A consumer brand that has its products made under contract wants a robot vacuum cleaner that also wipes the floor with a damp cloth and shines UV-C light on it. Its buyers live in flats with hard floors, short carpet, pets and low furniture. They want it to work alone each day, go back to its dock, and be emptied and cleared of hair without tools.

It must fit two things the brand already sells. One is a dock with two sprung contacts, 75 mm between centres, giving 19 V at 0.6 A, with infrared homing beams. The other is a wiping cloth 10 mm thick with a hook-and-loop back.

It works indoors, in dust, hair and splashes. It must stop at stairs, and meet IEC 60335-2-2 and the eye-safety rules for UV-C. Nobody may look into a lit lamp when picking it up.

The maker is a contract manufacturer of small appliances. It has toolmaking, plastics and rubber moulding, presswork, electronics assembly and final test, and regular suppliers of castings, turned parts, wire goods, motors, cells, textiles, glass, packaging and finishing.

| Need | Target or limit |
|---|---|
| Volume | 50,000 a year |
| Cost ex works | US$60 |
| Width of body | at most 360 mm |
| Height | at most 90 mm |
| Mass, empty | at most 3 kg |
| Water; dirt | at least 250 ml; 350 ml |
| Water and dirt carried | 0.3 kg |
| Supply | 14.4 V, 22 W mean, 1.6 h a charge |
| Speed | at least 0.25 m/s |
| Door sills | 15 mm |
| Dirt reached outside the body | at least 10 mm |
| Touch felt at the front | 5 N or less |
| Knock into a wall | 200 N |
| Hand leaning on top | 100 N |
| Lamp dark | once lifted 25 mm |

**Design reasoning**

The numbers that pull against each other are the 90 mm height, the 15 mm sill, and a lamp that must go dark at 25 mm of lift. I start with the wheels, because they touch all three.

**Height, sills and the wheels**

A sill of 15 mm wants a large wheel. With a 65 mm tyre, the contact on the sill's edge lies √(2 × 32.5 × 15 − 15²) = 27 mm ahead of the axle. Loaded, the robot weighs about 2.8 kg, or 27.5 N, of which each wheel carries some 12.6 N. Climbing then needs about 0.35 N m per wheel. The tyre's top is at 65 mm. Clearance, a 2.5 mm roof and a 3 mm trim plate bring the height to 78 mm. A laser turret adds about 20 mm, which makes 98 mm, and it takes a large bite of the US$60. So the robot finds its way with a gyro, wheel encoders, five infrared sensors and a bumper.

The body is round, with the axles 1 mm behind its centre, so it turns on the spot without swinging a corner into a chair leg. A D-shaped body reaches corners better but needs room to turn. Instead, two side brushes sit at x ±96, y −85. Their tips reach 49 mm from an axis 128 mm out, which is 17 mm beyond the 160 mm rim.

For carpet and a wet cloth I allow 12 N of drag, or 0.2 N m per wheel. A brushed 365 motor gives 0.006 N m at 6,000 rpm. Three spur stages, 14:44, 12:56 and 12:45, make 55:1. At 85% efficiency that is 0.28 N m and 109 rpm, or 0.37 m/s. A worm would be simpler, but at 50% it gives only 0.17 N m. The motor's current limit caps the wheel at 0.5 N m, enough for the sill. At that peak the last mesh carries 0.5 / 0.01575 = 32 N. Over a 4.6 mm face at module 0.7, with a form factor of about 0.3, the tooth root sees some 33 MPa. The middle gear is nylon and runs between two acetal ones, so unlike plastics meet.

The gear case is itself the wheel's arm. It swings 26° about a 3 mm pin, and the wheel drops 24 mm. A long tension spring pulls with 7.3 N at 43 mm above the pin. At the tyre, 51 mm behind it, that is about 6 N, so the tyre keeps pressing on the floor over dips.

**Water behind the axles**

People empty dirt and refill water together, so both sit in one module that pulls out backward. A bin lifted out through the roof would need a hatch in the surface people lean on. The tank lies below, and its flat underside is 10 mm off the floor, where the brand's cloth just fills the gap. A small pump feeds two drip outlets over the cloth's front edge. It draws through an intake glued into the tank, which opens 1 mm above the tank's floor, over a shallow hollow. The dust box is welded on top.

The price is weight at the back. The battery, four 18650 cells in a block, goes ahead of the axles, but a full tank still brings the centre of mass roughly over them. Moving the wheels back would spoil turning on the spot. Two 4 mm steel plates over the caster weigh 0.24 kg at 114 mm from the axles, and shift the balance 0.24 × 114 / 2.8 = 10 mm forward. I estimate it ends 9 mm ahead, which leaves about 2 N on the caster.

**Roller and air**

The roller hangs in a deck that pivots 4° and so follows the floor. A 385 motor drives it through a toothed belt, 10 to 32 teeth: 0.012 × 3.2 = 0.038 N m against the 0.035 I want. Losses in belt and bushes may use up that thin margin, so the torque is to be measured; above the guard there is room for two more teeth at most, and beyond that the motor must be stronger. Dirt passes a foam gasket into the box. A bought 15 W blower draws the air on through the filters. The guard unclips by hand and the roller lifts out with its end bearing, where hair collects.

Hair also winds up under the side brushes, and a screw there would call for a tool. So each brush snaps onto its shaft, whose square is split into two acetal fingers, 5.5 mm long, 4 mm wide and about 1.3 mm thick. They catch by 0.2 mm under a ledge in the hub. Each presses with 2,600 × 4 × 1.3³ / (4 × 5.5³) × 0.2 = 6.9 N. Over their 45° flanks, at a friction of 0.2, the brush comes off at 2 × 6.9 × 1.2 / 0.8 = 21 N.

**A lamp that fails dark**

UV-C LEDs shine through a quartz pane and a grille of small holes. Their supply runs through a break contact at each wheel arm. Near the end of its drop, the arm's motor presses the switch and forces the circuit open, whatever the controller does. I estimate it trips at about 20 mm, so a 15 mm sill does not put the lamp out. At 24 mm the arm is on its stop with the switch pressed.

**Touch**

The bumper slides 3 mm on two springs of 0.36 N/mm, each preloaded by 3.5 mm. Light barriers trip after 1.2 mm, so the touch is 2 × 0.36 × 4.7 = 3.4 N from straight ahead. Slots with 35° flanks turn a side push into a stroke. A hard knock ends on two pads with 12 mm² of contact each: 200 / 24 = 8 MPa.

**Making 50,000**

At this volume nearly every plastic piece is injection moulded, with drafted walls and edges leaning 3° where mould halves shut on each other. Chassis, top shell and battery door enclose the cells and their charger, so they are flame-retardant PC-ABS; cheaper ABS does for most of the rest. Cost also favours repeats. One cluster gear serves six places, one motor pinion four, and one infrared board eight. Ballast and charging pads are stamped, wheel axles and caster stem cold headed, and flat foams die cut. The charging pads are 20 mm wide, so docking can be several millimetres off to either side.

Motors, blower, pump, switches, sintered bushes, belt, cells and HEPA filter are bought. One main board lies over the battery with sockets along its edges. Leads have slack at the arms and the deck, and the top shell's sensors share one plug.

Wheel modules, brush drives, deck and rear module are built on the bench. The chassis takes the underside fittings and the caster, then wheels, brush drives, deck, blower, ballast and board. The top shell closes it with eight screws from below. Bumper, battery, roller, guard, side brushes and rear module follow. The battery door has two screws; the side brushes have none.

**Check**

- Width: met, 323 mm over the rubber buffer. Height: met, 78 mm.
- Mass: about 2.5 kg by estimate, to be weighed.
- Water: met as volume held; as usable water, not shown. The tank holds about 280 ml, but its outlet lies 3.4 mm above the floor of the tank and alone would leave some 50 ml behind, which is 20 ml too much. The intake, 1 mm above the floor, cuts the rest to 50 / 3.4 = 15 ml, which gives about 265 ml. That is only 15 ml to spare, and a tilted floor takes some of it, so the water that can be used is to be measured. Dirt: met as space, about 450 ml once filter and filler well are taken off; how much of it fills before the suction fades is to be tested. The 0.3 kg load is the one I balanced for; the caster's grip on the floor is to be tested.
- Run time: met with a new pack, 14.4 V × 2.6 Ah / 22 W = 1.7 h. A pack that has lost 6% will fall short, so the brand is to be asked whether 1.6 h is meant for new packs only; if not, the cells must be bigger.
- Speed: met, 0.37 m/s available.
- Sills: torque suffices at the wheels. The edge asks for a friction of 27.4 / 17.5 = 1.57, so the tread's blocks must hook on it, or be made deeper; their grip, and how the small caster slides up the edge, are to be tested.
- Reach: met, 17 mm at the front corners; pick-up is to be tested.
- No tools: met for emptying and for the roller, and by calculation for the side brushes, which pull off at about 21 N; how firmly they hold on carpet is to be tested. Missed for hair round the caster's roller, whose pin is pressed in. That roller must snap in and pull out by hand with its pin. Lips that give way to a hand, but don't break when the caster strikes a sill, are still to be worked out, and how firmly they hold on carpet is to be tested.
- Touch: met from the front by calculation, leaving out friction; from the side, to be tested.
- Wall knock: the pads hold, with 17 MPa even on one alone against some 40 for ABS; bending of the bumper between them is to be tested.
- Hand on top: to be tested. The roof spans between screw posts and the rear module.
- Lamp: missed when only the nose or only the tail is lifted, as told below. In a level lift the arm is on its stop at 24 mm, only 1 mm inside the limit; that the contact has opened by then is to be tested.
- Dock: contact spacing met; before losses the charger takes 16.7 × 0.6 / 19 = 0.53 A and the electronics up to 3.3 × 0.4 / 19 = 0.07 A, which is all of the 0.6 A, so the charging current must be set lower, to some 0.5 A, and the whole draw measured; homing is to be tested. Cloth: the 10 mm gap is met; the tape that its back grips isn't in the model yet, and how far it squeezes the cloth is to be worked out.
- Stairs: in reverse no sensor sees them, and the controller's limit keeps the robot from falling down them in one move, but not in several, by the sums below; that limit, and stopping forward, are to be tested. Standards: to be tested. Splashes: not shown; the gap round the button, over the main board, needs a seal.
- Cost: not costed. No turret, brushed motors and repeated parts serve it.

Weak spots that stay open: a patch of floor passes under the grille in about 0.04 s, so the UV-C dose is far below a germicidal one; whether the brand wants that, and so a stronger lamp, is to be asked. At the end of a pure side push the bumper floats 2.1 mm, while its barrier flags have about 1.8 mm of room, so they may touch: the barriers need wider slots.

Two more are hazards. If only the nose is lifted, the wheels stay down, and the lamp depends on the cliff sensors and the controller. A third contact in the lamp's supply, kept shut by the load on the caster, must open before the nose is 25 mm up. The caster's travel and the spring under it are still to be worked out, and whether some 2 N keeps the contact shut while driving is to be tested. With only the tail 25 mm up, the wheels drop just 25 × 110 / 269 = 10 mm, so their switches must trip before that, though sills will then darken the lamp. Nothing looks down at the rear, so the robot could back off a stair onto someone. So the controller lets it back only over floor it has just crossed, by at most half of the straight run it has counted forward, or off a dock set up well clear of stairs. After a count of 100 mm it backs 50 mm; if half the count was slip, it has still gone 100 − 50 = 50 mm forward, and ends where it began. That the wheels don't slip more than this is to be tested. On a stuck robot they may spin for the whole count, so 50 mm is also the most it may back at a time. The wheels, 159 mm ahead of the rear edge, then still stand 159 − 50 = 109 mm from a stair right behind it. But four such moves could add up to 200 mm, so a cliff sensor must be added at the rear. The model below still lacks the third contact, the earlier switching, the rear sensor and the caster roller that comes out by hand; the robot is not to be released without them all and the limit on backing.

design.py (build123d, millimetres) builds the pieces and their assembly, and ends with product, the parts list, where each made piece names the folder of its shop programs. Its other words: bodies: what moves as one, the first standing still; joins: how the copies of a body hold; joints: a tree, each at 0 in the pose drawn; stops: copies that meet at the end of a range; couples: gears, screws, belts and cables; followers: pushed along until they touch; rolls: how it runs on the floor; springs: their two ends; cables: drawn only; order: each copy with the way it comes from, and how far; show: about six seconds of the product at work; along: threaded on before the wire is fixed; limbs: a latch, tab or flap that bends as part of its piece; yearly: how many are made in a year; spec: the ratings, loads, sizes and flows of such a product; drives: what moves each axis; tools: tool points with their payload. Part 1 of 4:

FILE: design.py
"""Robot vacuum and mop with UV-C. The front is toward -y;"left" is the side marked L, at -x."""

import math
from functools import cache
from math import acos, atan2, cos, degrees, hypot, pi, radians, sin, sqrt, tan

from build123d import *


def step(at, length, angle):
    """The point that lies `length` from `at` in the direction `angle`."""
    return at[0] + length * cos(radians(angle)), at[1] + length * sin(radians(angle))


def swung(point, angle):
    """A point turned about the origin."""
    return step((0, 0), hypot(*point), degrees(atan2(point[1], point[0])) + angle)


def on_rim(r, angle):
    """The point at radius r, `angle` round from the front."""
    return step((0, 0), r, angle - 90)


def pair(*points):
    """The points of the right side, each with its twin on the left."""
    return [(s * x, y) for x, y in points for s in SIDES]


SIDES = (-1, 1)
HANDS = {-1: "left", 1: "right"}
DRAFT = 0.7
SHUT_OFF = 3  # lean of the edges along which the halves of a mould shut on each other
CORNER, RIB_ROOT = 1, 0.5  # radii of the inside corners of mouldings
WALL = 2.5
SEAM = 0.3
SHEET_CORNER = 1.5
SMALL_PILOT, SMALL_CLEAR, SMALL_BOSS = 1.8, 2.5, 4.8  # 2.2 thread-forming screw
LARGE_PILOT, LARGE_CLEAR, LARGE_BOSS = 2.3, 3.3, 6.0  # 2.9 thread-forming screw
PIN_HOLE = 2.98  # knurled pin of 3

# Body
BODY_R, REAR_R, FRONT_R = 160, 159.5, 145.5
UNDER, RIM, STEP_Y = 10, 26, 12
FLOOR = UNDER + WALL
ROOF, TOP, TOP_PLATE, TOP_PLATE_R = 72.5, 75, 3, 143
SHELL_SPRUE, PLATE_SPRUE, SPRUE_ROOM = (0, 0), (0, 14), 0.6  # shell and plate each have a pocket for the other's vestige
FRONT_RAMP, REAR_RAMP, RIM_RAMP = (32, 134, 12), (10, 133, 27.5), (0, 131, 30)  # centre y, foot radius, slope
FLANGE_R, FLANGE_Z = 149.7, 24
BODY_SCREWS = pair((58, -112.5), (63, -31.6), (138.7, 31.4), (112.6, 91.4))
TURRET_D, TURRET_TOP = 9.6, 50
VENTS, VENT_W, VENT_H = range(113, 134, 4), 2.7, 16
MOUTH_EDGE_R = 154.6  # the roof ends here over the rear module
SWITCH_AT, SWITCH_Z = (-115, 55), 19
SPEAKER_AT, SPEAKER_Z = (121, 62), 22
PUMP_AT, PUMP_Z, PUMP_ANGLE, PUMP_PORTS = (-127, 74), 24, -55, (12, 4.2, 29)
BUTTON_AT, BUTTON_ROOT, BUTTON_Z, KEY_H, KEY_TRAVEL = (0, -96), (0, -68), 67, 5, 0.25

# Bumper
BUMPER_END, BUMPER_IN, BUMPER_TRAVEL = 8, 157.5, 3
LEDGE_R, LEDGE_Z, LEDGE_TOP = 150.3, 69, 71  # the bumper's lip slides on it
STRIP_Z, BUMPER_Z, STRIP_IN = 17.5, 21, 151
STRIP_SCREWS = pair(*[on_rim(156, a) for a in (8, 38, 63, 88.5)])
STRIP_POST, STRIP_PADS = (147.6, 150.4, -18.5, -12.5), pair(on_rim(152.3, 22))
BUMPER_CAM = 35  # slope of the flanks that turn a push from the side into a stroke of that side
BAND_Z, BAND_H, BAND_R, BAND_ANGLE, BAND_T, BAND_CORNER = 34.5, 22, 158.7, 86, 1, 4
BUMPER_STOP = (25, 31, -149.5)  # pads that take a knock at the end of the stroke
BUMPER_SPRING_X, BUMPER_SEATS = 40, (-141.5, -151)
BARRIER_AT, BARRIER_EAR, BARRIER_SLOT, BARRIER_TRIP = (70, -128.5), 7, 5, 1.2

# Sensors, lamp, pads, battery and main board
CLIFF_R, CLIFF_ANGLES, CLIFF_Z, CLIFF_SEAT, CLIFF_EAR = 147.2, (-75, 0, 75), 21.5, 30, 17
EYE_R, EYE_ANGLES, EYE_Z = 138, (-56, -37, 0, 37, 56), 49
BOARD_T = 1.6
SENSOR_BOARD, SENSOR_PITCH = (22, 18), 8  # from emitter to receiver
CLIFF_WINDOW, HOOD_TONGUE = (22, 5.6, 0.5), 1.2
BEACONS = pair((23, -119.5))  # receivers of the dock's beams, under the main board
GRILLE_Y, GRILLE_PITCH, GRILLE_HOLES, GRILLE_HOLE, GRILLE_T = -31.2, 4.2, 23, 3.1, 1.2
LAMP_Z, LAMP_SCREWS, LAMP_BOARD = 18, pair((40, -42)), (-52, 52, -45.5, -24.5)
PAD_AT, PAD_SIZE, PAD_T, PAD_Z, PAD_LEG = (37.5, -117.7), (20, 15.8), 0.4, 13.6, 8
DOOR = (47, -49, -90, -100)  # half width, rear edge, front corners, front edge
DOOR_SCREWS, DOOR_TABS = pair((23.5, -92.7)), (-44.6, 44.6)
DOOR_GATE = (-35, -56, UNDER + WALL + 1.6)  # a pip on the door's inside, beside the battery
POCKET, POCKET_TOP = (-40, 40, -88.7, -50.2), 51  # for 2 x 2 cells 18650
BATTERY_AT, BATTERY_RIB = (4.3, -69.5), -31.1
BOARD_Z, MAIN_BOARD, MAIN_BOARD_R = 57, (-51, 51, -127, -51), 127
BOARD_SCREWS = pair((15, -120), (34, -84), (34, -56))
SOCKETS = {  # on the main board; the battery's hangs below it, in the pocket
    "battery": (-35.4, -70), "switch": (-25, -55.5), "fan": (11.5, -55), "speaker": (20, -54.5), "roller": (26.5, -55), "pump": (-46.5, -56.5), "lamp": (46.5, -56.5),
    "dock": (31.5, -117), "obstacle sensors": (0, -122.5), "middle cliff sensor": (-31.5, -117),
    **{f"{hand} {name}": (s * 46.5, y) for s, hand in HANDS.items() for name, y in (("wheel", -70.5), ("brush", -84.5), ("cliff sensor", -96), ("bumper sensor", -106))}}
SENSOR_SOCKET, LAMP_LEAD = (6.3, 9), (46, -33)
WEIGHT, WEIGHT_T, WEIGHT_Z, WEIGHT_SCREWS = (-49, 49, -133, -93), 4, 39.5, pair((36, -104))  # keeps the caster down when the tank is full

# Caster
CASTER_Y, CASTER_WELL, CASTER_ROOF, CASTER_BOSS, TRAIL, CASTER_R = -116.5, 45, 28, 37, 7.5, 9.5

# Wheels; the gear train lies in the arm's frame: x back, y up, z outward from the pivot
WHEEL_R, TYRE_X, TYRE_W, TREAD_BLOCKS, WHEEL_RIM_R = 32.5, 96, 16, 20, 29.2
WELL = (95, 114.8, 132, -32, 22, 40)  # inner, middle and outer x; front, middle and rear y
PLATE_SCREWS, PLATE_EAR_Z = [(76.7, -26.7), (88, -59.2), (121.3, -64.7), (131.9, -37.4)], 21.5
PIVOT, ARM_X, ARM_DEPTH, ARM_LID, ARM_DROP = (-50, 20.5), 114, 12.2, 1.95, 26
FINE, COARSE, SHIFT = 0.5, 0.7, 0.3  # modules and profile shift
MOTOR_TEETH, FIRST_TEETH, SECOND_TEETH, AXLE_TEETH, PINION_TEETH = 14, 44, 56, 45, 12
AXLE = (51, WHEEL_R - PIVOT[1])
SECOND = step(AXLE, COARSE * (AXLE_TEETH + PINION_TEETH) / 2, 180)
FIRST_ANGLE = 162
FIRST = step(SECOND, FINE * (SECOND_TEETH + PINION_TEETH) / 2, FIRST_ANGLE)
MOTOR = step(FIRST, FINE * (FIRST_TEETH + MOTOR_TEETH) / 2, 142)
ARM_LOBES = [(AXLE, 18.7), (SECOND, 16.9), (FIRST, 13.9), (MOTOR, 13)]
ARM_SCREWS, SPRING_PEG = [(40, -3.7), (39.5, 27.9), (-6, 15)], (0, 43.3)
MOTOR_SCREWS = [step(MOTOR, 8, 52), step(MOTOR, -8, 52)]  # face of a 365 motor, 2 x M2.5 at 16
SPRING_POST, SPRING_POST_Z = (122.5, 29), 65
DROP_SWITCH_X, DROP_ANGLE, DROP_PRESS = 92, -12.5, 10  # the arm's motor presses the switch at the end of the drop
AXLE_GATE = 6.2  # radius of the axle gear's gate; it runs over a groove in the case
BUSH_END, BUSH_MIDDLE, HUB_SEAT, LID_BOSS, PIN_ROOM = -8, -3, 2.5, 16.5, 15.5

# Side brushes; the gear train lies about the right brush's axis
BRUSH_AT, DISH_AT, DISH_R, DISH_TOP = (96, -85), (95, -83), 27.5, 24
BRUSH_POSE, ARM_TIP, ARM_WIDTH = {-1: 16, 1: -33}, (29, 7.6), 4.5
BRISTLE_SLOPE, BRISTLE_ROOT, BRISTLE_FREE, BRISTLE_BEND = 28, 4.8, 21.2, 3.4  # straight, the bundles reach 3 below the floor
BRUSH_SECOND = step((0, 0), FINE * (FIRST_TEETH + PINION_TEETH) / 2, 180)
BRUSH_FIRST = step(BRUSH_SECOND, FINE * (FIRST_TEETH + PINION_TEETH) / 2, 240)
BRUSH_MOTOR = step(BRUSH_FIRST, FINE * (FIRST_TEETH + MOTOR_TEETH) / 2, 128)
BRUSH_LOBES = [((0, 0), 13.8), (BRUSH_SECOND, 13.8), (BRUSH_FIRST, 13.8), (BRUSH_MOTOR, 13)]
BRUSH_LUGS = [(-4, -19), (16, 8), (-41, 13)]
BRUSH_MOTOR_SCREWS = [step(BRUSH_MOTOR, 8.5, 90), step(BRUSH_MOTOR, -8.5, 90)]  # face of a 320 motor, 2 x M2 at 17
HUB_GATE = 6.5  # radius of the hub's gate, on a lug outside the felt ring
BRUSH_FLOOR, BRUSH_PIN_Z, BRUSH_LID_Z, BRUSH_WALL = 27, 26.2, 42.2, 1.6

# Roller and deck; the belt drive lies about the roller's axis: x back, y up, z outward
ROLLER, ROLLER_R, CORE_R, CORE_HALF, TUNNEL_R = (22, 19.5), 20, 12, 66, 20.8  # the floor bends the bristles by 0.5
BLADE_PINS = [(-40, 4), (40, 4)]
GUARD, GUARD_Z, MOUTH = (-80, 90, -5, 49), 5.5, (-70, 75, 1, 40.6)
LIP_SCREWS, LATCHES, DRIPS = [(x, 44.4) for x in (-63.5, -21, 22, 65)], (-40, 40), pair((57, 55.4))
DECK_Z, DECK_END, DECK_PIVOT_Y, DECK_PIVOTS, DECK_LIFT = 15.5, 76, -16, (-30, 30), 4
HOOK_Z, LATCH_Z, LATCH_Y = DECK_Z + 2.1, DECK_Z + 10.5, 50.8  # where the guard catches on the deck
DECK_SPRING_AT = (0, 40)
OUTLET_Y, OUTLET_Z, PORT_Z, PORT, UPPER_PORT = 49.3, 39.5, 62.4, (56, 9), (58, 7)
SMALL_PULLEY, LARGE_PULLEY, BELT_PITCH, BELT_CENTRES, BELT_ANGLE = 10, 32, 2, 43.4, 127  # GT2 belt of 65 teeth
ROLLER_MOTOR = step((0, 0), BELT_CENTRES, BELT_ANGLE)
ROLLER_MOTOR_SCREWS = [step(ROLLER_MOTOR, s * 8, BELT_ANGLE + 90) for s in SIDES]  # face of a 385 motor, 2 x M2.5 at 16
BELT_CASE_SCREWS = [step((0, 0), 24.5, a) for a in (45, 82, 172)]
BELT_COVER_SCREWS, BELT_CASE_DEPTH = [step((0, 0), r, BELT_ANGLE) for r in (16, 28)], 12.9

# Fan and rear module
FAN_AT, FAN_FOOT, FAN_SEAT, FAN_TOP, DUCT_Z, DUCT_END = (-18, -21), 31, 28, 55, 57, 56.3
DUCT_SCREWS = [(-18, -44), (-43, 34), (36, 26)]
BIN_Y, BIN_NOSE, BAY, TANK_TOP, BIN_TOP, BIN_HALF = 58.3, (-83.5, 52.6), (96.4, 98.2), 31, 68.5, 100.8
BIN_CORNER = 1.5  # upright inside corners of tank and dust box, at the rim
FILTER, FILTER_Z, FILTER_LEDGE = (-45, 45, 62.4, 105.6), 49, 58.1
BOX_RIM, LID_Z, LID_TOP, RAIL_HALF = 68.9, 70.2, ROOF - 0.4, 3.8
CLIP_X, CLIP_Y, CLIP_BAY, CLIP_BAY_HALF, CLIP_Z = 52, 100, 97.5, 8.6, 57  # the lid has two clips in front and one in a bay of each side
FILL_AT, FILL_WELL, FILL_Z, TETHER_R, TETHER_SWEEP = (70, 112), 32, 56, 12.5, 240
SPIGOT, SPIGOT_BORE, SADDLE = (-89.8, 16.5), 2.1, (44, 46, 20.3)
SOCKET_SCREW = (SPIGOT[0] - 7.2, 46.3)
CATCH_HALF, CATCH_Y, CATCH_Z, CATCH_PIN, CATCH_TRAVEL = 29, 145, 17, (0, 151.5), 2.5
TOOTH_HALF, TOOTH_LENGTH, CATCH_LUG = 11, 4.3, (63.5, 67.3)


# ---------------------------------------------------------------- sketches and features

def outline(*corners):
    """A sketch through corners (x, y) or (x, y, radius)."""
    points, runs = [Vector(*c[:2]) for c in corners], []
    for k, c in enumerate(corners):
        p, a, b = points[k], (points[k - 1] - points[k]).normalized(), (points[(k + 1) % len(points)] - points[k]).normalized()
        if len(c) > 2 and c[2]:
            half = radians(a.get_angle(b)) / 2
            runs.append([p + a * (c[2] / tan(half)), p + (a + b).normalized() * (c[2] / sin(half) - c[2]), p + b * (c[2] / tan(half))])
        else:
            runs.append([p])
    edges = []
    for run, following in zip(runs, runs[1:] + runs[:1]):
        edges += [Edge.make_three_point_arc(*run)] if len(run) == 3 else []
        edges += [Edge.make_line(run[-1], following[0])] if (run[-1] - following[0]).length > 1e-6 else []
    face = Face(Wire(edges))
    return face if face.normal_at().Z > 0 else -face


def rect(x0, x1, y0, y1, r=0):
    x0, x1 = sorted((x0, x1))
    return outline((x0, y0, r), (x1, y0, r), (x1, y1, r), (x0, y1, r))


def around(at, w, h, r=0):
    return rect(at[0] - w / 2, at[0] + w / 2, at[1] - h / 2, at[1] + h / 2, r)


def disc(at, r):
    return Face(Wire.make_circle(r, Plane((*at, 0))))


def ribbed(at, r, crest, n=6):
    """A circle with n crush ribs or teeth of a knurl, whose crests lie at the radius `crest`."""
    half, edges = min(degrees(0.4 / r), 140 / n), []
    for a in range(15, 375, 360 // n):
        rise, tip, fall = step(at, r, a - half), step(at, crest, a), step(at, r, a + half)
        edges += [Edge.make_line(rise, tip), Edge.make_line(tip, fall), Edge.make_three_point_arc(fall, step(at, r, a + 180 / n), step(at, r, a + 360 / n - half))]
    return Face(Wire(edges))


def link(a, ra, b, rb):
    """Two circles and the tangents between them."""
    way = degrees(atan2(b[1] - a[1], b[0] - a[0]))
    off = degrees(acos((ra - rb) / hypot(b[0] - a[0], b[1] - a[1])))
    a0, a1, b0, b1 = step(a, ra, way + off), step(a, ra, way - off), step(b, rb, way - off), step(b, rb, way + off)
    return Face(Wire([Edge.make_three_point_arc(a0, step(a, -ra, way), a1), Edge.make_line(a1, b0),
                      Edge.make_three_point_arc(b0, step(b, rb, way), b1), Edge.make_line(b1, a0)]))


def prism(sketch, z0, z1, draft=DRAFT):
    """The sketch, true at z0, extruded to z1; it narrows on the way by the draft."""
    solid = Solid.extrude(sketch.face().moved(Location((0, 0, z0))), (0, 0, z1 - z0))
    if not draft:
        return solid
    sides = [f for f in solid.faces() if abs(f.normal_at().Z) < 0.5]
    return solid.draft(sides, Plane((0, 0, z0), z_dir=(0, 0, z1 - z0)), draft)


def pocket(sketch, mouth, floor, r, draft=DRAFT):
    """A prism whose walls run into its floor with the radius r."""
    solid = prism(sketch, mouth, floor, draft)
    return solid.fillet(r, solid.faces().sort_by(Axis.Z)[0 if floor < mouth else -1].edges())


def rooted(solid, z, way=1, r=RIB_ROOT):
    """A wall or boss that rises from the level z (way -1: hangs from it), with a fillet round its root and the patch of floor under that."""
    box = solid.bounding_box()
    whole = joined([solid, slab(rect(box.min.X - 2 * r, box.max.X + 2 * r, box.min.Y - 2 * r, box.max.Y + 2 * r), z, z - way * 0.5)])
    floor = max((f for f in whole.faces().filter_by(Plane.XY) if abs(f.center().Z - z) < 0.01), key=lambda f: f.area)
    return whole.fillet(r, [e for wire in floor.inner_wires() for e in wire.edges()])


def softened(sketch, r):
    """The sketch with all its corners rounded."""
    return sketch.fillet_2d(r, sketch.vertices())


def slab(sketch, z0, z1):
    return prism(sketch, z0, z1, 0)


def along_x(sketch, x0, x1, draft=0):
    """A sketch in (y, z), extruded along x."""
    return prism(sketch, x0, x1, draft).moved(Plane.YZ.location)


def along_y(sketch, y0, y1, draft=0):
    """A sketch in (x, z), extruded along y."""
    return prism(sketch, -y0, -y1, draft).moved(Plane.XZ.location)


def cone(at, d, z0, z1, draft=DRAFT):
    """A boss or a cored hole, of diameter d at z0; it narrows toward z1 by the draft."""
    plane = Plane((*at, z0), x_dir=(0.6, 0.8, 0), z_dir=(0, 0, z1 - z0))
    if not draft:
        return Solid.make_cylinder(d / 2, abs(z1 - z0), plane)
    return Solid.make_cone(d / 2, d / 2 - abs(z1 - z0) * tan(radians(draft)), abs(z1 - z0), plane)


def rod(at, d, z0, z1):
    return cone(at, d, z0, z1, 0)


def post(at, d, tip, root):
    """A boss of diameter d at its tip."""
    return cone(at, d, tip, root, -0.55)


def seat(at, d, mouth, end, lead=0.3):
    """A cored hole without draft for a pin or a bush, with its lead-in."""
    way = lead if end > mouth else -lead
    return turned([(0, mouth), (d / 2 + 0.3, mouth), (d / 2, mouth + way), (d / 2, end), (0, end)], at)


def bush_seat(at, d, mouth, end, lead):
    """The seat of a sintered bush of diameter d, which crushes its six ribs."""
    land = mouth + (lead if end > mouth else -lead)
    return joined([turned([(0, mouth), (d / 2 + 0.3, mouth), (d / 2 - 0.01, land), (0, land)], at), slab(ribbed(at, d / 2 - 0.01, d / 2 - 0.17), land, end)])


def pilot(at, d, mouth, end):
    """A cored hole for a thread-forming screw, with its lead-in; it has the diameter d at a depth of 3."""
    way, slope = 0.3 if end > mouth else -0.3, tan(radians(0.55))
    return turned([(0, mouth), (d / 2 + 0.3, mouth), (d / 2 + 2.7 * slope, mouth + way), (d / 2 + (3 - abs(end - mouth)) * slope, end), (0, end)], at)


def turned(profile, at=(0, 0), start=90, sweep=360):
    """A profile of corners (r, z) or (r, z, radius), revolved about the upright axis through `at`."""
    solid = Solid.revolve(outline(*profile).moved(Plane.XZ.location), sweep, Axis.Z)
    return solid.moved(Location((*at, 0), (0, 0, start)))


def front_arc(profile, angle):
    return turned(profile, start=-90 - angle, sweep=2 * angle)


def square(at, af, z0, z1):
    return slab(around(at, af, af, 0.3), z0, z1)


def mirrored(solids):
    return [s.mirror(Plane.YZ) for s in solids]


def both(*solids):
    return [*solids, *mirrored(solids)]


def joined(solids):
    return solids[0].fuse(*solids[1:]).solid()


def facing(r, angle, z=0):
    """A place on the rim, its -y pointing outward."""
    return Location((*on_rim(r, angle), z), (0, 0, angle))


def teeth(n, module, shift, backlash=0.12):
    """Sketch of a spur gear with 20 degree involute teeth, one of them on +x."""
    pitch, alpha = module * n / 2, radians(20)
    base, root, tip = pitch * cos(alpha), pitch + module * (shift - 1.25), pitch + module * (shift + 1)
    thick = module * (pi / 2 + 2 * shift * tan(alpha)) - backlash * module
    half = lambda r: degrees(thick / (2 * pitch) + tan(alpha) - alpha - tan(acos(min(base / r, 1))) + acos(min(base / r, 1)))
    foot = max(base, root)
    at = lambda r, k, s: step((0, 0), r, 360 * k / n + s * half(r))
    edges = []
    for k in range(n):
        for s in SIDES:
            edges.append(Edge.make_three_point_arc(at(foot, k, s), at((foot + tip) / 2, k, s), at(tip, k, s)))
            edges += [Edge.make_line(at(root, k, s), at(foot, k, s))] if foot > root else []
        edges += [Edge.make_line(at(tip, k, -1), at(tip, k, 1)), Edge.make_line(at(root, k, 1), at(root, k + 1, -1))]
    face = Face(Wire(edges))
    return face if face.normal_at().Z > 0 else -face


# ---------------------------------------------------------------- skin

def ramp(which, t, r=0):
    centre, foot, slope = which
    foot -= t * tan(radians(slope / 2))
    return turned([(0, UNDER + t), (foot, UNDER + t, r), (230, UNDER + t + (230 - foot) * tan(radians(slope))), (230, 90), (0, 90)], (0, centre), start=-90 if r else 90)


def dish(side, t):
    """The hollow in which a side brush turns."""
    depth = DISH_TOP - UNDER
    r = (DISH_R ** 2 + depth ** 2) / (2 * depth)
    return Solid.make_sphere(r + t, Plane((side * DISH_AT[0], DISH_AT[1], DISH_TOP - r), x_dir=(0, 0, -1), z_dir=(side * 0.8, -0.6, 0)))


@cache
def underbody(t=0):
    """The body below the rim, as one solid; with t, the room that a wall of that thickness leaves."""
    walls = joined([cone((0, 0), 2 * (FRONT_R - t), RIM, 5, 1), *[cone(at, 2 * (21.5 - t), RIM, 5, 1) for at in pair(BRUSH_AT)]])
    behind = prism(rect(-200, 200, STEP_Y + t, 200), RIM, 5, 1)
    front = (walls & ramp(FRONT_RAMP, t) & ramp(RIM_RAMP, t)).solid().cut(behind, dish(-1, t), dish(1, t)).solid()
    rear = (cone((0, 0), 2 * (REAR_R - t), RIM, 5, 1) & ramp(REAR_RAMP, t) & behind).solid()
    return joined([front, rear])


@cache
def standing_room():
    """Where bosses and ribs may stand: from the middle of the floor upward."""
    return joined([underbody(WALL / 2), rod((0, 0), 330, RIM, 90)]).cut(dish(-1, WALL / 2), dish(1, WALL / 2)).solid()


def planted(solids):
    return [s for solid in solids for s in (solid & standing_room()).solids()]


@cache
def upper_body(t=0):
    """The rear half of the body above the rim."""
    drum = turned([(0, RIM), (REAR_R - t, RIM), (REAR_R - 0.6 - t, BIN_TOP - 0.4 * t, 3 - t), (153 - 0.4 * t, TOP - t, 3 - t), (0, TOP - t)], start=-90)
    step_face = [(STEP_Y + 0.8 * t, RIM), (STEP_Y + t + 0.1, 80)] if t else [(STEP_Y, RIM), (STEP_Y + 0.55, 80)]
    return (drum & along_x(outline(*step_face, (200, 80), (200, RIM)), -200, 200)).solid()


def plate_outline(g):
    inner, middle, _, front = WELL[:4]
    shape = outline((72 - g, -19.5 + g, 8), (72 - g, -64 - g, 8), (113 - g, -64 - g, 3), (118 - g, -72 - g, 3), (150, -88), (150, front - 1.2 + g),
                    (129.5 - g, front - 1.2 + g), (128.5 - g, front - 2.3 + g), (middle - 1.3 + g, front - 2.3 + g), (middle - 1.3 + g, front + g), (inner + g, front + g), (inner + g, -19.5 + g))
    return (shape & disc((0, 0), 142.3 + g)).face()


def plate_opening():
    """It runs into the pocket of the cliff sensor beside it."""
    return joined([prism(plate_outline(SEAM), UNDER, PLATE_EAR_Z, SHUT_OFF), prism(rect(-12.6, 3.5, 1.5, 7), PLATE_EAR_Z, UNDER - 1, -DRAFT).moved(facing(CLIFF_R, CLIFF_ANGLES[-1]))])


def door_outline(g):
    half, rear, corner, front = DOOR
    shape = outline((-half - g, rear + g, 1.5), (-half - g, corner - g, 2), (-25, front - g, 30), (25, front - g, 30), (half + g, corner - g, 2), (half + g, rear + g, 1.5))
    return (shape - disc((0, CASTER_Y), CASTER_WELL / 2 + 1.6 - g)).face()


def cliff_screw(angle, back=0):
    """Each cliff housing's ear points to the rear or to the right."""
    return swung(((CLIFF_EAR - back) * (1 if angle >= 0 else -1), -CLIFF_R), angle)


def pad_place(side):
    return Location((side * PAD_AT[0], PAD_AT[1], PAD_Z), (-FRONT_RAMP[2], 0, 0))


def grille_holes():
    rows = [(k, GRILLE_HOLES - abs(k) % 2) for k in (-2, -1, 0, 1, 2)]
    spots = [((i - (n - 1) / 2) * GRILLE_PITCH, GRILLE_Y + k * GRILLE_PITCH / 2) for k, n in rows for i in range(n)]
    return [slab(outline(*[step(at, GRILLE_HOLE / 2, a) for a in range(0, 360, 90)]), UNDER - 1, UNDER + WALL + 0.5) for at in spots]


def tab_slots():
    """For the door's tabs."""
    return [slab(rect(x - 2.3, x + 2.3, DOOR[1] - 6.5, DOOR[1] + SEAM - 0.1), UNDER + 2, UNDER + 6) for x in DOOR_TABS]


def leg_slots():
    """For the legs of the charging pads."""
    return both(*[slab(around((PAD_AT[0] + s * (PAD_SIZE[0] / 2 + 0.5), PAD_AT[1] + 0.7), 1.1, 7.5), UNDER, 22) for s in SIDES])


def cross_bar():
    return outline((BIN_NOSE[0] + 0.6, 50), (GUARD[0] - 0.8, 50), (GUARD[0] - 0.8, 52.8), (BAY[0] + 1.2, 52.8), (BAY[0] + 1.2, BIN_Y - 0.1), (BIN_NOSE[0] + 0.6, BIN_Y - 0.1))


def bay_cone():
    """It leans inward from the rim; outside it, the corners of the bay widen downward."""
    return cone((0, 0), 2 * REAR_R + 0.2, RIM, UNDER - 1, 2 * SHUT_OFF)


def cam_slot():
    """The springs draw the strip's post into its front corner; behind that it flares, so that the bumper floats sideways too."""
    x, front, rear = STRIP_POST[0] + 0.05, STRIP_POST[2] - 0.05, STRIP_POST[3] + BUMPER_TRAVEL + 0.5
    inner = x - BUMPER_TRAVEL * tan(radians(BUMPER_CAM))
    return outline((x, front), (BODY_R, front), (BODY_R, rear), (inner, rear), (inner, front + BUMPER_TRAVEL))


BRUSH_POSTS = pair(*[(BRUSH_AT[0] + x, BRUSH_AT[1] + y) for x, y in BRUSH_LUGS])
FAN_POSTS = [step(FAN_AT, s * FAN_FOOT, 0) for s in SIDES]
CLAMP_SCREWS = [(x, DECK_PIVOT_Y - 5) for x in DECK_PIVOTS]
BARRIER_SCREWS = pair(step(BARRIER_AT, BARRIER_EAR, 90))
FLOOR_RIBS = [(38, 93.5, -12.8, -11.2), (56.8, 58.4, -107.5, -33), (62.2, 63.8, -26, -12), (133.5, 144, 7.2, 8.8)]


def make_chassis():
    inner, middle, outer, front, arm_rear, rear = WELL
    x0, x1, y0, y1 = POCKET
    cliff_frame = around((0, 0), 29.6, 12.6, 4)
    guide = outline((BAY[0] - 2, BIN_NOSE[1] - 2.5), (BAY[0] + 2.4, BIN_NOSE[1] - 2.5), (BAY[1] + 2.4, 126), (BAY[0] - 2, 126))
    with BuildPart() as chassis:
        # tub, with a flange behind the bumper and the tabs that hold its strip
        add(underbody())
        flange = (disc((0, 0), FLANGE_R) - disc((0, 0), FRONT_R - 1) - rect(-200, 200, STEP_Y + 1, 200)).face()
        tabs = [slab(around((0, 0), 9, 7.5, 1.5), FLANGE_Z, RIM).moved(facing(149.9, 22)), slab(rect(146, 151.3, -23, 2, 1), FLANGE_Z, RIM),
                slab(rect(*BUMPER_STOP, -143), FLANGE_Z, RIM)]
        add([slab(flange, FLANGE_Z, RIM), *both(*tabs)])
        add(underbody(WALL), mode=Mode.SUBTRACT)
        add(both(slab(cam_slot(), FLANGE_Z - 1, RIM + 1), slab(rect(BUMPER_SPRING_X - 4.5, BUMPER_SPRING_X + 4.5, -155, BUMPER_SEATS[0]), FLANGE_Z - 1, RIM + 1)), mode=Mode.SUBTRACT)
        rest = around((BUMPER_SPRING_X, BUMPER_SEATS[0] + 1.5), 9, 3)
        add(both(prism(rest, RIM, RIM + 4), prism(rest, RIM, RIM - 4), along_y(disc((BUMPER_SPRING_X, RIM), 2.4), BUMPER_SEATS[0] + 1, BUMPER_SEATS[0] - 2.5, 5)))

        # walls of wells, pockets and bay
        add(planted([
            *both(rooted(prism(outline((inner - WALL, -19), (inner - WALL, rear + WALL, 4), (middle + WALL, rear + WALL, 4), (middle + WALL, arm_rear + WALL, CORNER),
                                       (outer + WALL, arm_rear + WALL, 4), (outer + WALL, -26), (inner + 5, -26), (inner + 5, -19)), UNDER, 40, 0.55), FLOOR)),
            *both(rooted(prism(guide, UNDER, TANK_TOP, 0.55), FLOOR) & joined([rod((0, 0), 2 * (REAR_R - WALL - 0.5), UNDER, 40), rod((0, 0), 2 * BODY_R, UNDER, RIM)])),
            rooted(prism(rect(x0 - 1.9, x1 + 1.9, y0 - 1.9, y1 + 1.9, 3), UNDER, POCKET_TOP + 2, 0.55), FLOOR + 2),
            rooted(prism(door_outline(WALL), UNDER, FLOOR + 2), FLOOR),
            cone((0, CASTER_Y), CASTER_WELL + 2 * WALL, UNDER, CASTER_ROOF + WALL, 1), prism(around((0, 7 - CLIFF_R), 19, 3), UNDER, CLIFF_SEAT),
            cone(SWITCH_AT, 25, UNDER, SWITCH_Z + 2), prism(around((SWITCH_AT[0] + 2.5, rear + 4), 9, 5), UNDER, SWITCH_Z + 2),
            *[prism(cliff_frame, RIM, UNDER, -DRAFT).moved(facing(CLIFF_R, a)) for a in CLIFF_ANGLES],
            cone(PUMP_AT, 19.6, UNDER, PUMP_Z + 3), prism(link(SWITCH_AT, 5, PUMP_AT, 5), UNDER, SWITCH_Z + 2), prism(link(PUMP_AT, 5, step(PUMP_AT, 12, 150), 5), UNDER, RIM),
            rooted(cone(SPEAKER_AT, 31.6, UNDER, SPEAKER_Z + 2.5), FLOOR),
            *[cone(at, TURRET_D + 3.4, UNDER, TURRET_TOP, 1) for at in BODY_SCREWS]]))
        add(planted([
            rooted(prism(rect(-52, 52, GRILLE_Y - 8.3, GRILLE_Y + 8.3, 2), UNDER, LAMP_Z), FLOOR),  # light shield round the lamp
            *[prism(link(at, 2.5, step(at, 2.5, 90), 2.5), UNDER, LAMP_Z) for at in LAMP_SCREWS],
            *[cone(at, 11.6, UNDER, UNDER + 5.8) for at in DOOR_SCREWS],
            *[post(at, LARGE_BOSS, BRUSH_LID_Z - BRUSH_WALL, UNDER) for at in BRUSH_POSTS],
            *[post(at, LARGE_BOSS, FAN_SEAT, UNDER) for at in FAN_POSTS], *[post(at, LARGE_BOSS, WEIGHT_Z, UNDER) for at in WEIGHT_SCREWS],
            *both(*[rooted(prism(rect(*rib), UNDER, 19, 0.55), FLOOR) for rib in FLOOR_RIBS]),
            *[post(at, 5.2, SPRING_POST_Z, UNDER) for at in pair(SPRING_POST)],
            *both(prism(rect(SPRING_POST[0] - 0.9, SPRING_POST[0] + 0.9, arm_rear + 1, SPRING_POST[1] + 9), UNDER, 54, 0.55)),
            *both(prism(link(BARRIER_SCREWS[1], 2.4, step(BARRIER_SCREWS[1], 3, -60), 2.4), RIM, UNDER, -0.55)),
            *[prism(rect(x - 3.4, x + 3.4, DECK_PIVOT_Y - 7.5, DECK_PIVOT_Y + 3.9, 1), UNDER, DECK_Z + 2.2) for x in DECK_PIVOTS],
            prism(rect(SOCKET_SCREW[0], SPIGOT[0] + 5.8, *SADDLE[:2]), UNDER, SADDLE[2]), post(SOCKET_SCREW, SMALL_BOSS, SADDLE[2], UNDER),
            *both(*[prism(link(at, 2.6, step(at, length, way), 2.6), PLATE_EAR_Z + 2, UNDER, -DRAFT)
                    for at, length, way in zip(PLATE_SCREWS, (5, 5.2, 4.6, 4.6), (180, -90, -28, -16))])]))
        add([*[post(at, SMALL_BOSS, PLATE_EAR_Z + 6.5, PLATE_EAR_Z + 1) for at in pair(*PLATE_SCREWS)],
             *[post(at, SMALL_BOSS, UNDER + 11, UNDER + 5) for at in DOOR_SCREWS],
             *[post(at, SMALL_BOSS, BOARD_Z, POCKET_TOP + 1 if at[1] > y0 else CASTER_ROOF + 1) for at in BOARD_SCREWS],
             post((0, CASTER_Y), 11, CASTER_BOSS, CASTER_ROOF + 1), prism(around((0, CASTER_Y - 10), 24, 1.6), CASTER_ROOF + 1, WEIGHT_Z),
             *[frame.moved(facing(CLIFF_R, a)) for a in CLIFF_ANGLES for frame in (slab(cliff_frame, FLANGE_Z, RIM), prism(cliff_frame, RIM, CLIFF_SEAT))],
             *[prism(link(cliff_screw(a), 2.4, cliff_screw(a, 3), 2.4), CLIFF_SEAT, FLANGE_Z, -0.55) for a in CLIFF_ANGLES]])

        # wheel wells, roller opening and the bay of the rear module
        add([*both(prism(outline((inner, rear, 2), (middle, rear, 2), (middle, arm_rear), (outer, arm_rear, 2), (outer, front - 3), (inner, front - 3)), UNDER - 1, 41, -0.55),
                   plate_opening()),
             prism(outline((GUARD[0] - 0.6, GUARD[2] - 0.9, 1), (GUARD[1] + 0.8, GUARD[2] - 0.9, 1), (GUARD[1] + 0.8, 52), (BAY[0], 52), (BAY[1], 126), (BAY[1], 170), (-BAY[1], 170),
                           (-BAY[1], 126), (-BAY[0], 52), (GUARD[0] - 0.6, 52), (GUARD[0] - 0.6, 33), (-89.8, 33, 2), (-89.8, 11, 2), (GUARD[0] - 0.6, 11)), UNDER - 1, 40, -0.55)], mode=Mode.SUBTRACT)
        add(prism(rect(-BAY[1] - 0.3, BAY[1] + 0.3, 100, 170), RIM, UNDER, -0.55) - bay_cone(), mode=Mode.SUBTRACT)
        # cross bar with the drip outlets
        add([slab(cross_bar(), DECK_Z - 3, DECK_Z),
             slab(rect(BIN_NOSE[0] + 0.6, GUARD[0] - 0.8, 50, BIN_Y - 0.1), UNDER, DECK_Z - 3),
             slab(rect(81.2, 82.8, 52.8, BIN_Y - 0.1), UNDER + 0.3, DECK_Z - 3), *[slab(around(at, 14, 4.4), UNDER + 0.3, DECK_Z - 3) for at in DRIPS], *[post(at, 4.6, DECK_Z + 4, DECK_Z - 1) for at in DRIPS]])

        # pockets that open downward
        add([pocket(rect(x0, x1, y0, y1, 1.5), UNDER + 1, POCKET_TOP, RIB_ROOT, 0.55), prism(door_outline(SEAM), UNDER - 1, UNDER + 2),
             *[prism(link(at, 4.1, step(at, 4, 90), 4.1), UNDER, UNDER + 4) for at in DOOR_SCREWS],
             pocket(disc((0, CASTER_Y), CASTER_WELL / 2), UNDER - 1, CASTER_ROOF, CORNER, 1), cone(SWITCH_AT, 21, UNDER - 1, SWITCH_Z),
             *[pocket(disc(at, TURRET_D / 2), UNDER - 1, TURRET_TOP - 2, RIB_ROOT, 1) for at in BODY_SCREWS],
             *[prism(around((0, 0), 26.2, 9.2, 2.5), CLIFF_SEAT + 1, UNDER, -DRAFT).moved(facing(CLIFF_R, a)) for a in CLIFF_ANGLES]], mode=Mode.SUBTRACT)
        add([prism(rect(x0 - 1, BATTERY_RIB, y - 0.9, y + 0.9), POCKET_TOP + 1, UNDER + 12, 0.55) for y in (y0 + 9, y1 - 9)])
        # shallow field round the charging pads, and their plinths
        add((slab(rect(-51, 51, -130, -106, 2.5), UNDER, 22) - underbody().moved(Location((0, 0, 0.5)))).solids(), mode=Mode.SUBTRACT)
        add([(slab(around(at, PAD_SIZE[0] - 0.6, PAD_SIZE[1] - 0.8, 1.5), UNDER, 20) & slab(around((0, 0), 30, 30), PAD_T, 2.7).moved(pad_place(s))).solid() for s, at in zip(SIDES, pair(PAD_AT))])

        # seats and holes
        cups = [(cone(at, d, z, UNDER) & underbody(WALL)).solid() for at, d, z in ((PUMP_AT, 13, PUMP_Z), (SPEAKER_AT, 25.6, SPEAKER_Z))]
        add([pocket(rect(-50.5, 50.5, GRILLE_Y - 6.8, GRILLE_Y + 6.8, 0.8), LAMP_Z + 1, UNDER + GRILLE_T, RIB_ROOT),
             *[cup.fillet(RIB_ROOT, cup.edges().filter_by(lambda e: e.bounding_box().max.Z < SPEAKER_Z - 1)) for cup in cups],
             rod(PUMP_AT, 16.2, PUMP_Z, PUMP_Z + 4), rod(SPEAKER_AT, 28.2, SPEAKER_Z, SPEAKER_Z + 4),
             *[along_x(link((DECK_PIVOT_Y, DECK_Z), 2.1, (DECK_PIVOT_Y, DECK_Z + 5), 2.2), x - 4, x + 4) for x in DECK_PIVOTS],
             along_y(link(SPIGOT, 2.95, (SPIGOT[0], SPIGOT[1] + 6), 3.05), SADDLE[0] - 0.5, SADDLE[1] + 0.5),
             rod(SWITCH_AT, 15.05, UNDER, 30), slab(around(SOCKETS["battery"], 7.8, 12, 1), POCKET_TOP - 1, POCKET_TOP + 3),
             seat((0, CASTER_Y), 7, CASTER_ROOF, CASTER_BOSS + 1), *[rod(at, 10.4, 20, 30) for at in pair(BRUSH_AT)],
             *[slab(rect(x - 2.3, x + 2.3, DOOR[1], DOOR[1] + 3), UNDER + WALL, UNDER + 6) for x in DOOR_TABS], *tab_slots(), *leg_slots()], mode=Mode.SUBTRACT)
        add([cone(at, 2 * (HUB_GATE + 1.5), 20, DISH_TOP + 0.2) for at in pair(BRUSH_AT)], mode=Mode.SUBTRACT)  # room for the gate's lug on each brush hub
        add([*[rod(at, LARGE_CLEAR, TURRET_TOP - 3, TURRET_TOP + 1) for at in BODY_SCREWS],
             *[pilot(at, SMALL_PILOT, PLATE_EAR_Z, PLATE_EAR_Z + 7) for at in pair(*PLATE_SCREWS)],
             *[pilot(at, SMALL_PILOT, UNDER + 4, UNDER + 12) for at in DOOR_SCREWS],
             *[pilot(at, SMALL_PILOT, LAMP_Z, UNDER + 2) for at in LAMP_SCREWS],
             *[pilot(at, SMALL_PILOT, BOARD_Z, POCKET_TOP if at[1] > y0 else BOARD_Z - 17) for at in BOARD_SCREWS],
             *[pilot(at, LARGE_PILOT, BRUSH_LID_Z - BRUSH_WALL, 23) for at in BRUSH_POSTS],
             *[pilot(at, LARGE_PILOT, FAN_SEAT, UNDER + 2) for at in FAN_POSTS], *[pilot(at, LARGE_PILOT, WEIGHT_Z, 18) for at in WEIGHT_SCREWS],
             *[pilot(at, LARGE_PILOT, SPRING_POST_Z, SPRING_POST_Z - 22) for at in pair(SPRING_POST)],
             *[pilot(at, SMALL_PILOT, RIM, RIM - 6) for at in BARRIER_SCREWS],
             *[pilot(at, SMALL_PILOT, DECK_Z + 2.2, UNDER + 1.6) for at in CLAMP_SCREWS], pilot(SOCKET_SCREW, SMALL_PILOT, SADDLE[2], UNDER + WALL),
             *[pilot(cliff_screw(a), SMALL_PILOT, CLIFF_SEAT, FLANGE_Z) for a in CLIFF_ANGLES],
             *[turned([(0, UNDER), (0.75, UNDER), (0.75, DECK_Z - 1), (1.35, DECK_Z - 1), (1.4, DECK_Z + 5), (0, DECK_Z + 5)], at) for at in DRIPS],
             *grille_holes()], mode=Mode.SUBTRACT)
    return chassis.part


EYE_POSTS, EYE_SEAT = [on_rim(EYE_R, a) for a in EYE_ANGLES], EYE_Z + BOARD_T + HOOD_TONGUE


def ledge_cone():
    """The roof with the ledge of the bumper, whose edge runs on down the step wall to the rim."""
    foot = LEDGE_R + (LEDGE_TOP - RIM) * tan(radians(SHUT_OFF))
    return turned([(0, RIM), (foot, RIM), (LEDGE_R, LEDGE_TOP), (143.6, LEDGE_TOP, CORNER), (143.5, TOP, 0.5), (0, TOP)])


def mouth_cone():
    """It leans from the skirt's foot to the roof's edge; outside it, the mouth of the bay widens upward."""
    return turned([(0, RIM - 1), (REAR_R + 0.2, RIM - 1), (MOUTH_EDGE_R, TOP), (0, TOP)], start=-90)


def vents():
    """Exhaust"""
    return [prism(around((0, 0), VENT_W, 8), RIM + VENT_H, RIM - 1, -SHUT_OFF).moved(facing(REAR_R - 1, s * a)) for a in VENTS for s in SIDES]

def make_top_shell():
    """Roof and rear skirt."""
    mouth, flare = BIN_HALF + 0.4, (ROOF - RIM) * tan(radians(0.55))
    with BuildPart() as shell:
        add(upper_body())
        add(ledge_cone() & along_x(outline((-200, LEDGE_Z), (STEP_Y - 0.45, LEDGE_Z, CORNER), (STEP_Y, RIM), (STEP_Y + 1, RIM), (STEP_Y + 1, 80), (-200, 80)), -200, 200))
        hollow = upper_body(WALL)
        step_wall = hollow.faces().sort_by(Axis.Y)[0]
        add([hollow.fillet(0.45, step_wall.edges() - step_wall.edges().sort_by(Axis.Z)[:1]), turned([(0, RIM - 1), (141.9, RIM - 1), (141.3, ROOF, CORNER), (0, ROOF)])], mode=Mode.SUBTRACT)
        # guides of the rear module, ribs under the roof, stops of the wheel arms
        room = joined([upper_body(1), rod((0, 0), 285, RIM, TOP - 1)])
        ribs = [prism(rect(BIN_HALF - 1, BIN_HALF + 2.5, BIN_Y + 2, 125), TOP - 1, TANK_TOP + 2, 0.55),
                *[prism(rect(53, 150, y - 0.8, y + 0.8), TOP - 1, ROOF - 2) for y in (-92, -20, 38)], *[prism(rect(x - 0.8, x + 0.8, -150, 47), TOP - 1, ROOF - 1.6) for x in (53, 90)],
                prism(rect(ARM_X + 0.3, ARM_X + 2.7, PIVOT[0] + AXLE[0] - 8, PIVOT[0] + AXLE[0] + 8), TOP - 1, WHEEL_R + ARM_LOBES[0][1]),
                prism(rect(ARM_X - 10, ARM_X + 1, PIVOT[0] + AXLE[0] + 9 - 3, PIVOT[0] + AXLE[0] + 7.8), TOP - 1, 67)]
        add(both(*[(rooted(rib, ROOF, -1) & room).solid() for rib in ribs]))
        # hoods that carry the wheel wells up to the roof, with a baffle over each motor
        x, rear, middle = WELL[0] + 0.1, WELL[5], WELL[1]
        hoods = [prism(outline((x - 2.2, -19), (x, -19), (x, rear, CORNER), (middle + 2, rear), (middle + 2, rear + 2.2), (x - 2.2, rear + 2.2, 3)), TOP - 1, 40.3, 0.55),
                 prism(outline((x - 2.2, -29, 3), (TYRE_X + TYRE_W, -29), (TYRE_X + TYRE_W, -26.8), (x, -26.8, CORNER), (x, -18), (x - 2.2, -18)), TOP - 1, 56.5, 0.55)]
        add(both(*[rooted(hood, ROOF, -1) for hood in hoods]))
        bosses = [*[post(at, LARGE_BOSS + 0.2, TURRET_TOP, ROOF + 1) for at in BODY_SCREWS], *[post(at, SMALL_BOSS, DUCT_Z + 1.8, ROOF + 1) for at in DUCT_SCREWS],
                  post(BUTTON_ROOT, SMALL_BOSS, BUTTON_Z, ROOF + 1)]
        add([*[rooted(boss, ROOF, -1) for boss in bosses],
             *[cone(at, 8, TOP - 1, EYE_Z + 10) for at in EYE_POSTS], *[post(at, SMALL_BOSS, EYE_SEAT, EYE_Z + 11) for at in EYE_POSTS],
             *[prism(around((-SENSOR_BOARD[0] / 2 - 0.85, 1.5), 1.4, 7), EYE_Z, ROOF + 1, -0.55).moved(facing(EYE_R, a)) for a in EYE_ANGLES]])  # aim the sensor boards
        add([along_y(outline((-mouth - flare, RIM - 1), (mouth + flare, RIM - 1), (mouth, ROOF, 0.6), (-mouth, ROOF, 0.6)), BIN_Y, 170),  # mouth of the bay
             prism(rect(-mouth - flare, mouth + flare, BIN_Y, 170), RIM, TOP, -0.55) - mouth_cone(),  # its lead-in
             pocket(rect(-RAIL_HALF - 0.2, RAIL_HALF + 0.2, BIN_Y, 170), ROOF - 0.1, ROOF + 1.2, RIB_ROOT, 1),  # groove of the lid's rail
             *vents(), slab(rect(-TOOTH_HALF - 0.6, TOOTH_HALF + 0.6, CATCH_Y - 0.2, CATCH_Y + 0.8 + TOOTH_LENGTH), ROOF - 1, TOP + 1), rod(BUTTON_AT, 16.8, ROOF - 1, TOP + 1), cone(PLATE_SPRUE, 9, TOP, TOP - SPRUE_ROOM, 45),
             *[cone(at, 4.8, TOP, EYE_Z + 11.6) for at in EYE_POSTS]], mode=Mode.SUBTRACT)
        add([*[pilot(at, LARGE_PILOT, TURRET_TOP, ROOF) for at in BODY_SCREWS], *[pilot(at, SMALL_PILOT, DUCT_Z + 1.8, ROOF) for at in DUCT_SCREWS],
             pilot(BUTTON_ROOT, SMALL_PILOT, BUTTON_Z, ROOF + 0.6), *[pilot(at, SMALL_PILOT, EYE_SEAT, EYE_Z + 10.2) for at in EYE_POSTS]], mode=Mode.SUBTRACT)
    return shell.part


def make_top_plate():
    """Glossy trim"""
    with BuildPart() as plate:
        add(turned([(0, 0), (TOP_PLATE_R, 0), (TOP_PLATE_R - 0.1, TOP_PLATE - 1.8), (TOP_PLATE_R - 3, TOP_PLATE, 4), (0, TOP_PLATE)]))
        add([cone(BUTTON_AT, 16.6, 0, TOP_PLATE, -1), cone(SHELL_SPRUE, 9, 0, SPRUE_ROOM, 45)], mode=Mode.SUBTRACT)
    return plate.part


def make_button():
    """Start button and light guide on a tongue that bends"""
    foot = BUTTON_Z - 1.2
    with BuildPart() as button:
        add(turned([(0, foot), (8, foot), (7.85, TOP + TOP_PLATE, 0.6), (0, TOP + TOP_PLATE)], BUTTON_AT))
        add(slab(link(BUTTON_AT, 4, BUTTON_ROOT, 3.5), foot, BUTTON_Z))
        add(cone(BUTTON_AT, 13, foot, TOP + 1.3, 1), mode=Mode.SUBTRACT)
        add(post(BUTTON_AT, 2.6, BOARD_Z + BOARD_T + KEY_H + 0.1, TOP + 2))
        add(rod(BUTTON_ROOT, SMALL_CLEAR, foot, BUTTON_Z), mode=Mode.SUBTRACT)
    return button.part


# ---------------------------------------------------------------- bumper

BUMPER_TOP, LIP_R = 73.6, 147
BAND_END = on_rim(BAND_R, BAND_ANGLE)[1]


def lip_opening():
    """Inside the bumper's lip; toward its ends the edge runs out straight, so that it leans from the mould's pull."""
    return slab(link((0, 0), LIP_R, (0, 100), LIP_R + 100 * sin(radians(SHUT_OFF))), LEDGE_Z, 100)


def make_bumper():
    section = [(BUMPER_IN, BUMPER_Z), (BODY_R, BUMPER_Z + 0.5), (BODY_R, 66.5, 4), (154.5, 73, 4), (LIP_R - 0.5, BUMPER_TOP), (LIP_R - 0.5, 71.6), (153.5, 71.1, 2), (BUMPER_IN, 66, 2)]
    top = BAND_Z + BAND_H
    with BuildPart() as bumper:
        add(front_arc(section, 90))
        add(both(along_y(outline(*section), 0, BUMPER_END, 1)))
        add(lip_opening(), mode=Mode.SUBTRACT)
        # rebate of the band, and the slot that the sensors look through
        add([front_arc([(BAND_R, BAND_Z - 0.1), (BODY_R + 1, BAND_Z - 0.7), (BODY_R + 1, top + 0.7), (BAND_R, top + 0.1)], 90) & slab(rect(-170, 170, -170, BAND_END + 0.3), 0, 80),
             front_arc([(BUMPER_IN - 1, 44.5), (BODY_R, 43.5), (BODY_R, top - 1.5), (BUMPER_IN - 1, top - 2.5)], 90) & along_y(rect(-139, 139, 0, 80), -170, -60, 1)], mode=Mode.SUBTRACT)
        inside = rod((0, 0), 2 * BUMPER_IN + 1.6, BUMPER_Z, 60)
        lugs = [(prism(link(at, 2.3, (at[0], at[1] - 40), 2.9), BUMPER_Z, BUMPER_Z + 8, 0) & along_y(rect(-170, 170, BUMPER_Z - 5, BUMPER_Z + 6.5), at[1] + 3, at[1] - 45, -1) & inside).solid() for at in STRIP_SCREWS]
        rest = along_y(disc((BUMPER_SPRING_X, RIM), 3.6), BUMPER_SEATS[1], -158, -1) & inside
        spigot = along_y(disc((BUMPER_SPRING_X, RIM), 2.4), BUMPER_SEATS[1], BUMPER_SEATS[1] + 2.5, 5)
        flag = along_y(around((BARRIER_AT[0], RIM + 7), 1.3, 5), BARRIER_AT[1] - BARRIER_TRIP, -150, -DRAFT) & inside
        stop = along_y(rect(STRIP_SCREWS[1][0], BUMPER_STOP[1], FLANGE_Z - 1, RIM + 1), BUMPER_STOP[2] - BUMPER_TRAVEL, -160, -1) & inside
        add([*lugs, *both(rest.solid(), spigot, flag.solid(), stop.solid())])
        add([rod(at, SMALL_PILOT, BUMPER_Z, BUMPER_Z + 5.8) for at in STRIP_SCREWS], mode=Mode.SUBTRACT)
        add(slab(outline((0, 0.25 - BODY_R), (-0.5, -0.25 - BODY_R), (0.5, -0.25 - BODY_R)), BUMPER_Z, 29.5), mode=Mode.SUBTRACT)  # centre mark
    return bumper.part


def make_window_band():
    """Black sheet that lets infrared pass."""
    with BuildPart() as band:
        add(front_arc([(BAND_R, BAND_Z), (BAND_R + BAND_T, BAND_Z), (BAND_R + BAND_T, BAND_Z + BAND_H), (BAND_R, BAND_Z + BAND_H)], BAND_ANGLE))
        fillet([e for e in band.edges().filter_by(GeomType.LINE).group_by(Axis.Z)[-1]], BAND_CORNER)
    return band.part


def make_buffer():
    with BuildPart() as buffer:
        add(front_arc([(BODY_R, 29.5), (BODY_R + 1.7, 29.5), (BODY_R + 1.5, 33.5, 0.6), (BODY_R, 33.5)], 87))
    return buffer.part


def make_bumper_strip():
    with BuildPart() as strip:
        add(turned([(STRIP_IN + 0.1, STRIP_Z), (BODY_R - 0.3, STRIP_Z, 1), (BODY_R, BUMPER_Z), (STRIP_IN, BUMPER_Z)]) & prism(rect(-170, 170, -170, BUMPER_END), BUMPER_Z, UNDER, 1))
        add([*[prism(around((0, 0), 32, 12.6, 3), STRIP_Z, BUMPER_Z, 1).moved(facing(CLIFF_R, a)) for a in CLIFF_ANGLES],
             *[cone(at, 53, STRIP_Z, BUMPER_Z, 1) for at in pair(BRUSH_AT)]], mode=Mode.SUBTRACT)
        add(both(prism(rect(*STRIP_POST, 0.6), RIM, BUMPER_Z, -0.55), slab(rect(STRIP_POST[0] + 1, 152.9, STRIP_POST[2] - 1, STRIP_POST[3] + 4, 0.6), BUMPER_Z, FLANGE_Z - 0.2)))
        add([post(at, 2.4, FLANGE_Z - 0.2, BUMPER_Z) for at in STRIP_PADS])
        add([turned([(0, STRIP_Z), (2.4, STRIP_Z), (2.35, STRIP_Z + 2.1), (SMALL_CLEAR / 2, STRIP_Z + 2.1), (SMALL_CLEAR / 2, BUMPER_Z), (0, BUMPER_Z)], at) for at in STRIP_SCREWS], mode=Mode.SUBTRACT)
    return strip.part


# ---------------------------------------------------------------- fittings of the underside

def make_battery_door():
    with BuildPart() as door:
        add(slab(door_outline(0), UNDER, UNDER + 2))
        add(slab(rect(-30, 30, -85, -57, 1.5), UNDER, UNDER + 0.3), mode=Mode.SUBTRACT)  # field for the rating label
        add([*[cone(at, 7.7, UNDER + 2, UNDER + 4) for at in DOOR_SCREWS], cone(DOOR_GATE[:2], 2.6, UNDER + 2, DOOR_GATE[2], 3)])
        add([along_x(outline((DOOR[1] - 2.6, UNDER + 2), (DOOR[1], UNDER + 2), (DOOR[1], UNDER + WALL + 0.1), (DOOR[1] + 2, UNDER + WALL + 0.1), (DOOR[1] + 2, UNDER + WALL + 1.6), (DOOR[1] - 2.6, UNDER + WALL + 1.6)), x - 2, x + 2) for x in DOOR_TABS])
        add([s for at in DOOR_SCREWS for s in (rod(at, 5.3, UNDER, UNDER + 2.5), rod(at, SMALL_CLEAR, UNDER, UNDER + 4))], mode=Mode.SUBTRACT)
    return door.part


PAD_LEG_W, PAD_BEND, PAD_CORNER, PAD_EYE = 5, 0.4, 1.5, (1.6, 2)


def make_charging_pad():
    """Its two legs reach into the chassis, where the lead is soldered on."""
    half, bend = PAD_SIZE[0] / 2, PAD_BEND + PAD_T
    with BuildPart() as pad:
        add(slab(around((0, 0), *PAD_SIZE, PAD_CORNER), 0, PAD_T))
        add(both(along_y(outline((half, 0), (half + bend, 0, bend), (half + bend, PAD_LEG), (half + PAD_BEND, PAD_LEG), (half + PAD_BEND, PAD_T, PAD_BEND), (half, PAD_T)), -PAD_LEG_W / 2, PAD_LEG_W / 2)))
        add(along_x(disc((0, PAD_LEG - PAD_EYE[1]), PAD_EYE[0] / 2), -20, 20), mode=Mode.SUBTRACT)
    return pad.part


def make_cliff_housing():
    """Opaque cup with one chamber for the emitter and one for the receiver; the board stands in it, looking down."""
    top, (length, width, t) = CLIFF_SEAT + 1.6, CLIFF_WINDOW
    with BuildPart() as cup:
        add(prism(around((0, 0), 26, 9, 2.4), top, CLIFF_Z))
        add(slab(link((11, 0), 2.6, (CLIFF_EAR, 0), 2.6), CLIFF_SEAT, top))
        add([prism(around((0, 0), 23.2, 6.2, 1), top, CLIFF_Z + 1.6), slab(around((0, 0), length + 0.3, width + 0.3, 1.6), CLIFF_Z, CLIFF_Z + t), rod((CLIFF_EAR, 0), SMALL_CLEAR, CLIFF_Z, top),
             *both(slab(around((SENSOR_PITCH / 2, -0.6), 4.6, 3, 0.5), CLIFF_Z, CLIFF_Z + 2))], mode=Mode.SUBTRACT)
        add([prism(rect(-1.1, 1.1, -3.6, 1), CLIFF_Z + 1, CLIFF_Z + 7.6, 0.55),  # baffle between emitter and receiver
             *both(slab(rect(10, 12, -3.3, 1), CLIFF_Z + 1, CLIFF_Z + 4.6), slab(rect(6, 9, 2.6, 3.4), CLIFF_Z + 1, CLIFF_Z + 4.6))])
    return cup.part


def make_cliff_window():
    """Dark sheet that lets infrared pass."""
    return pad(*CLIFF_WINDOW)


def hood_body():
    return prism(rect(-7.8, 7.8, -16, -4.2, 0.5), BOARD_T, BOARD_T + 4.8, SHUT_OFF)


def make_sensor_hood():
    """Two black ducts lead to the window band, so that the receiver doesn't see the emitter's reflection in it"""
    with BuildPart() as hood:
        add([hood_body(), slab(rect(-7.8, 7.8, -16, -SENSOR_BOARD[1] / 2 - 0.1, 0.5), 0, BOARD_T), slab(link((0, 0), 2.4, (0, -5), 1.3), BOARD_T, BOARD_T + HOOD_TONGUE)])
        add([*both(prism(around((SENSOR_PITCH / 2, -11), 5, 14), 0, BOARD_T + 3.4)), rod((0, 0), SMALL_CLEAR, 0, 4)], mode=Mode.SUBTRACT)
    return hood.part


def make_sensor_board():
    with BuildPart() as board:
        add(slab(around((0, 0), *SENSOR_BOARD, 1), 0, BOARD_T))
        add(rod((0, 0), SMALL_CLEAR, 0, BOARD_T), mode=Mode.SUBTRACT)
    return board.part


def make_lamp_board():
    with BuildPart() as board:
        add(slab(rect(*LAMP_BOARD, 1), 0, BOARD_T))
        add([rod((-x, y), SMALL_CLEAR, 0, BOARD_T) for x, y in LAMP_SCREWS], mode=Mode.SUBTRACT)
    return board.part
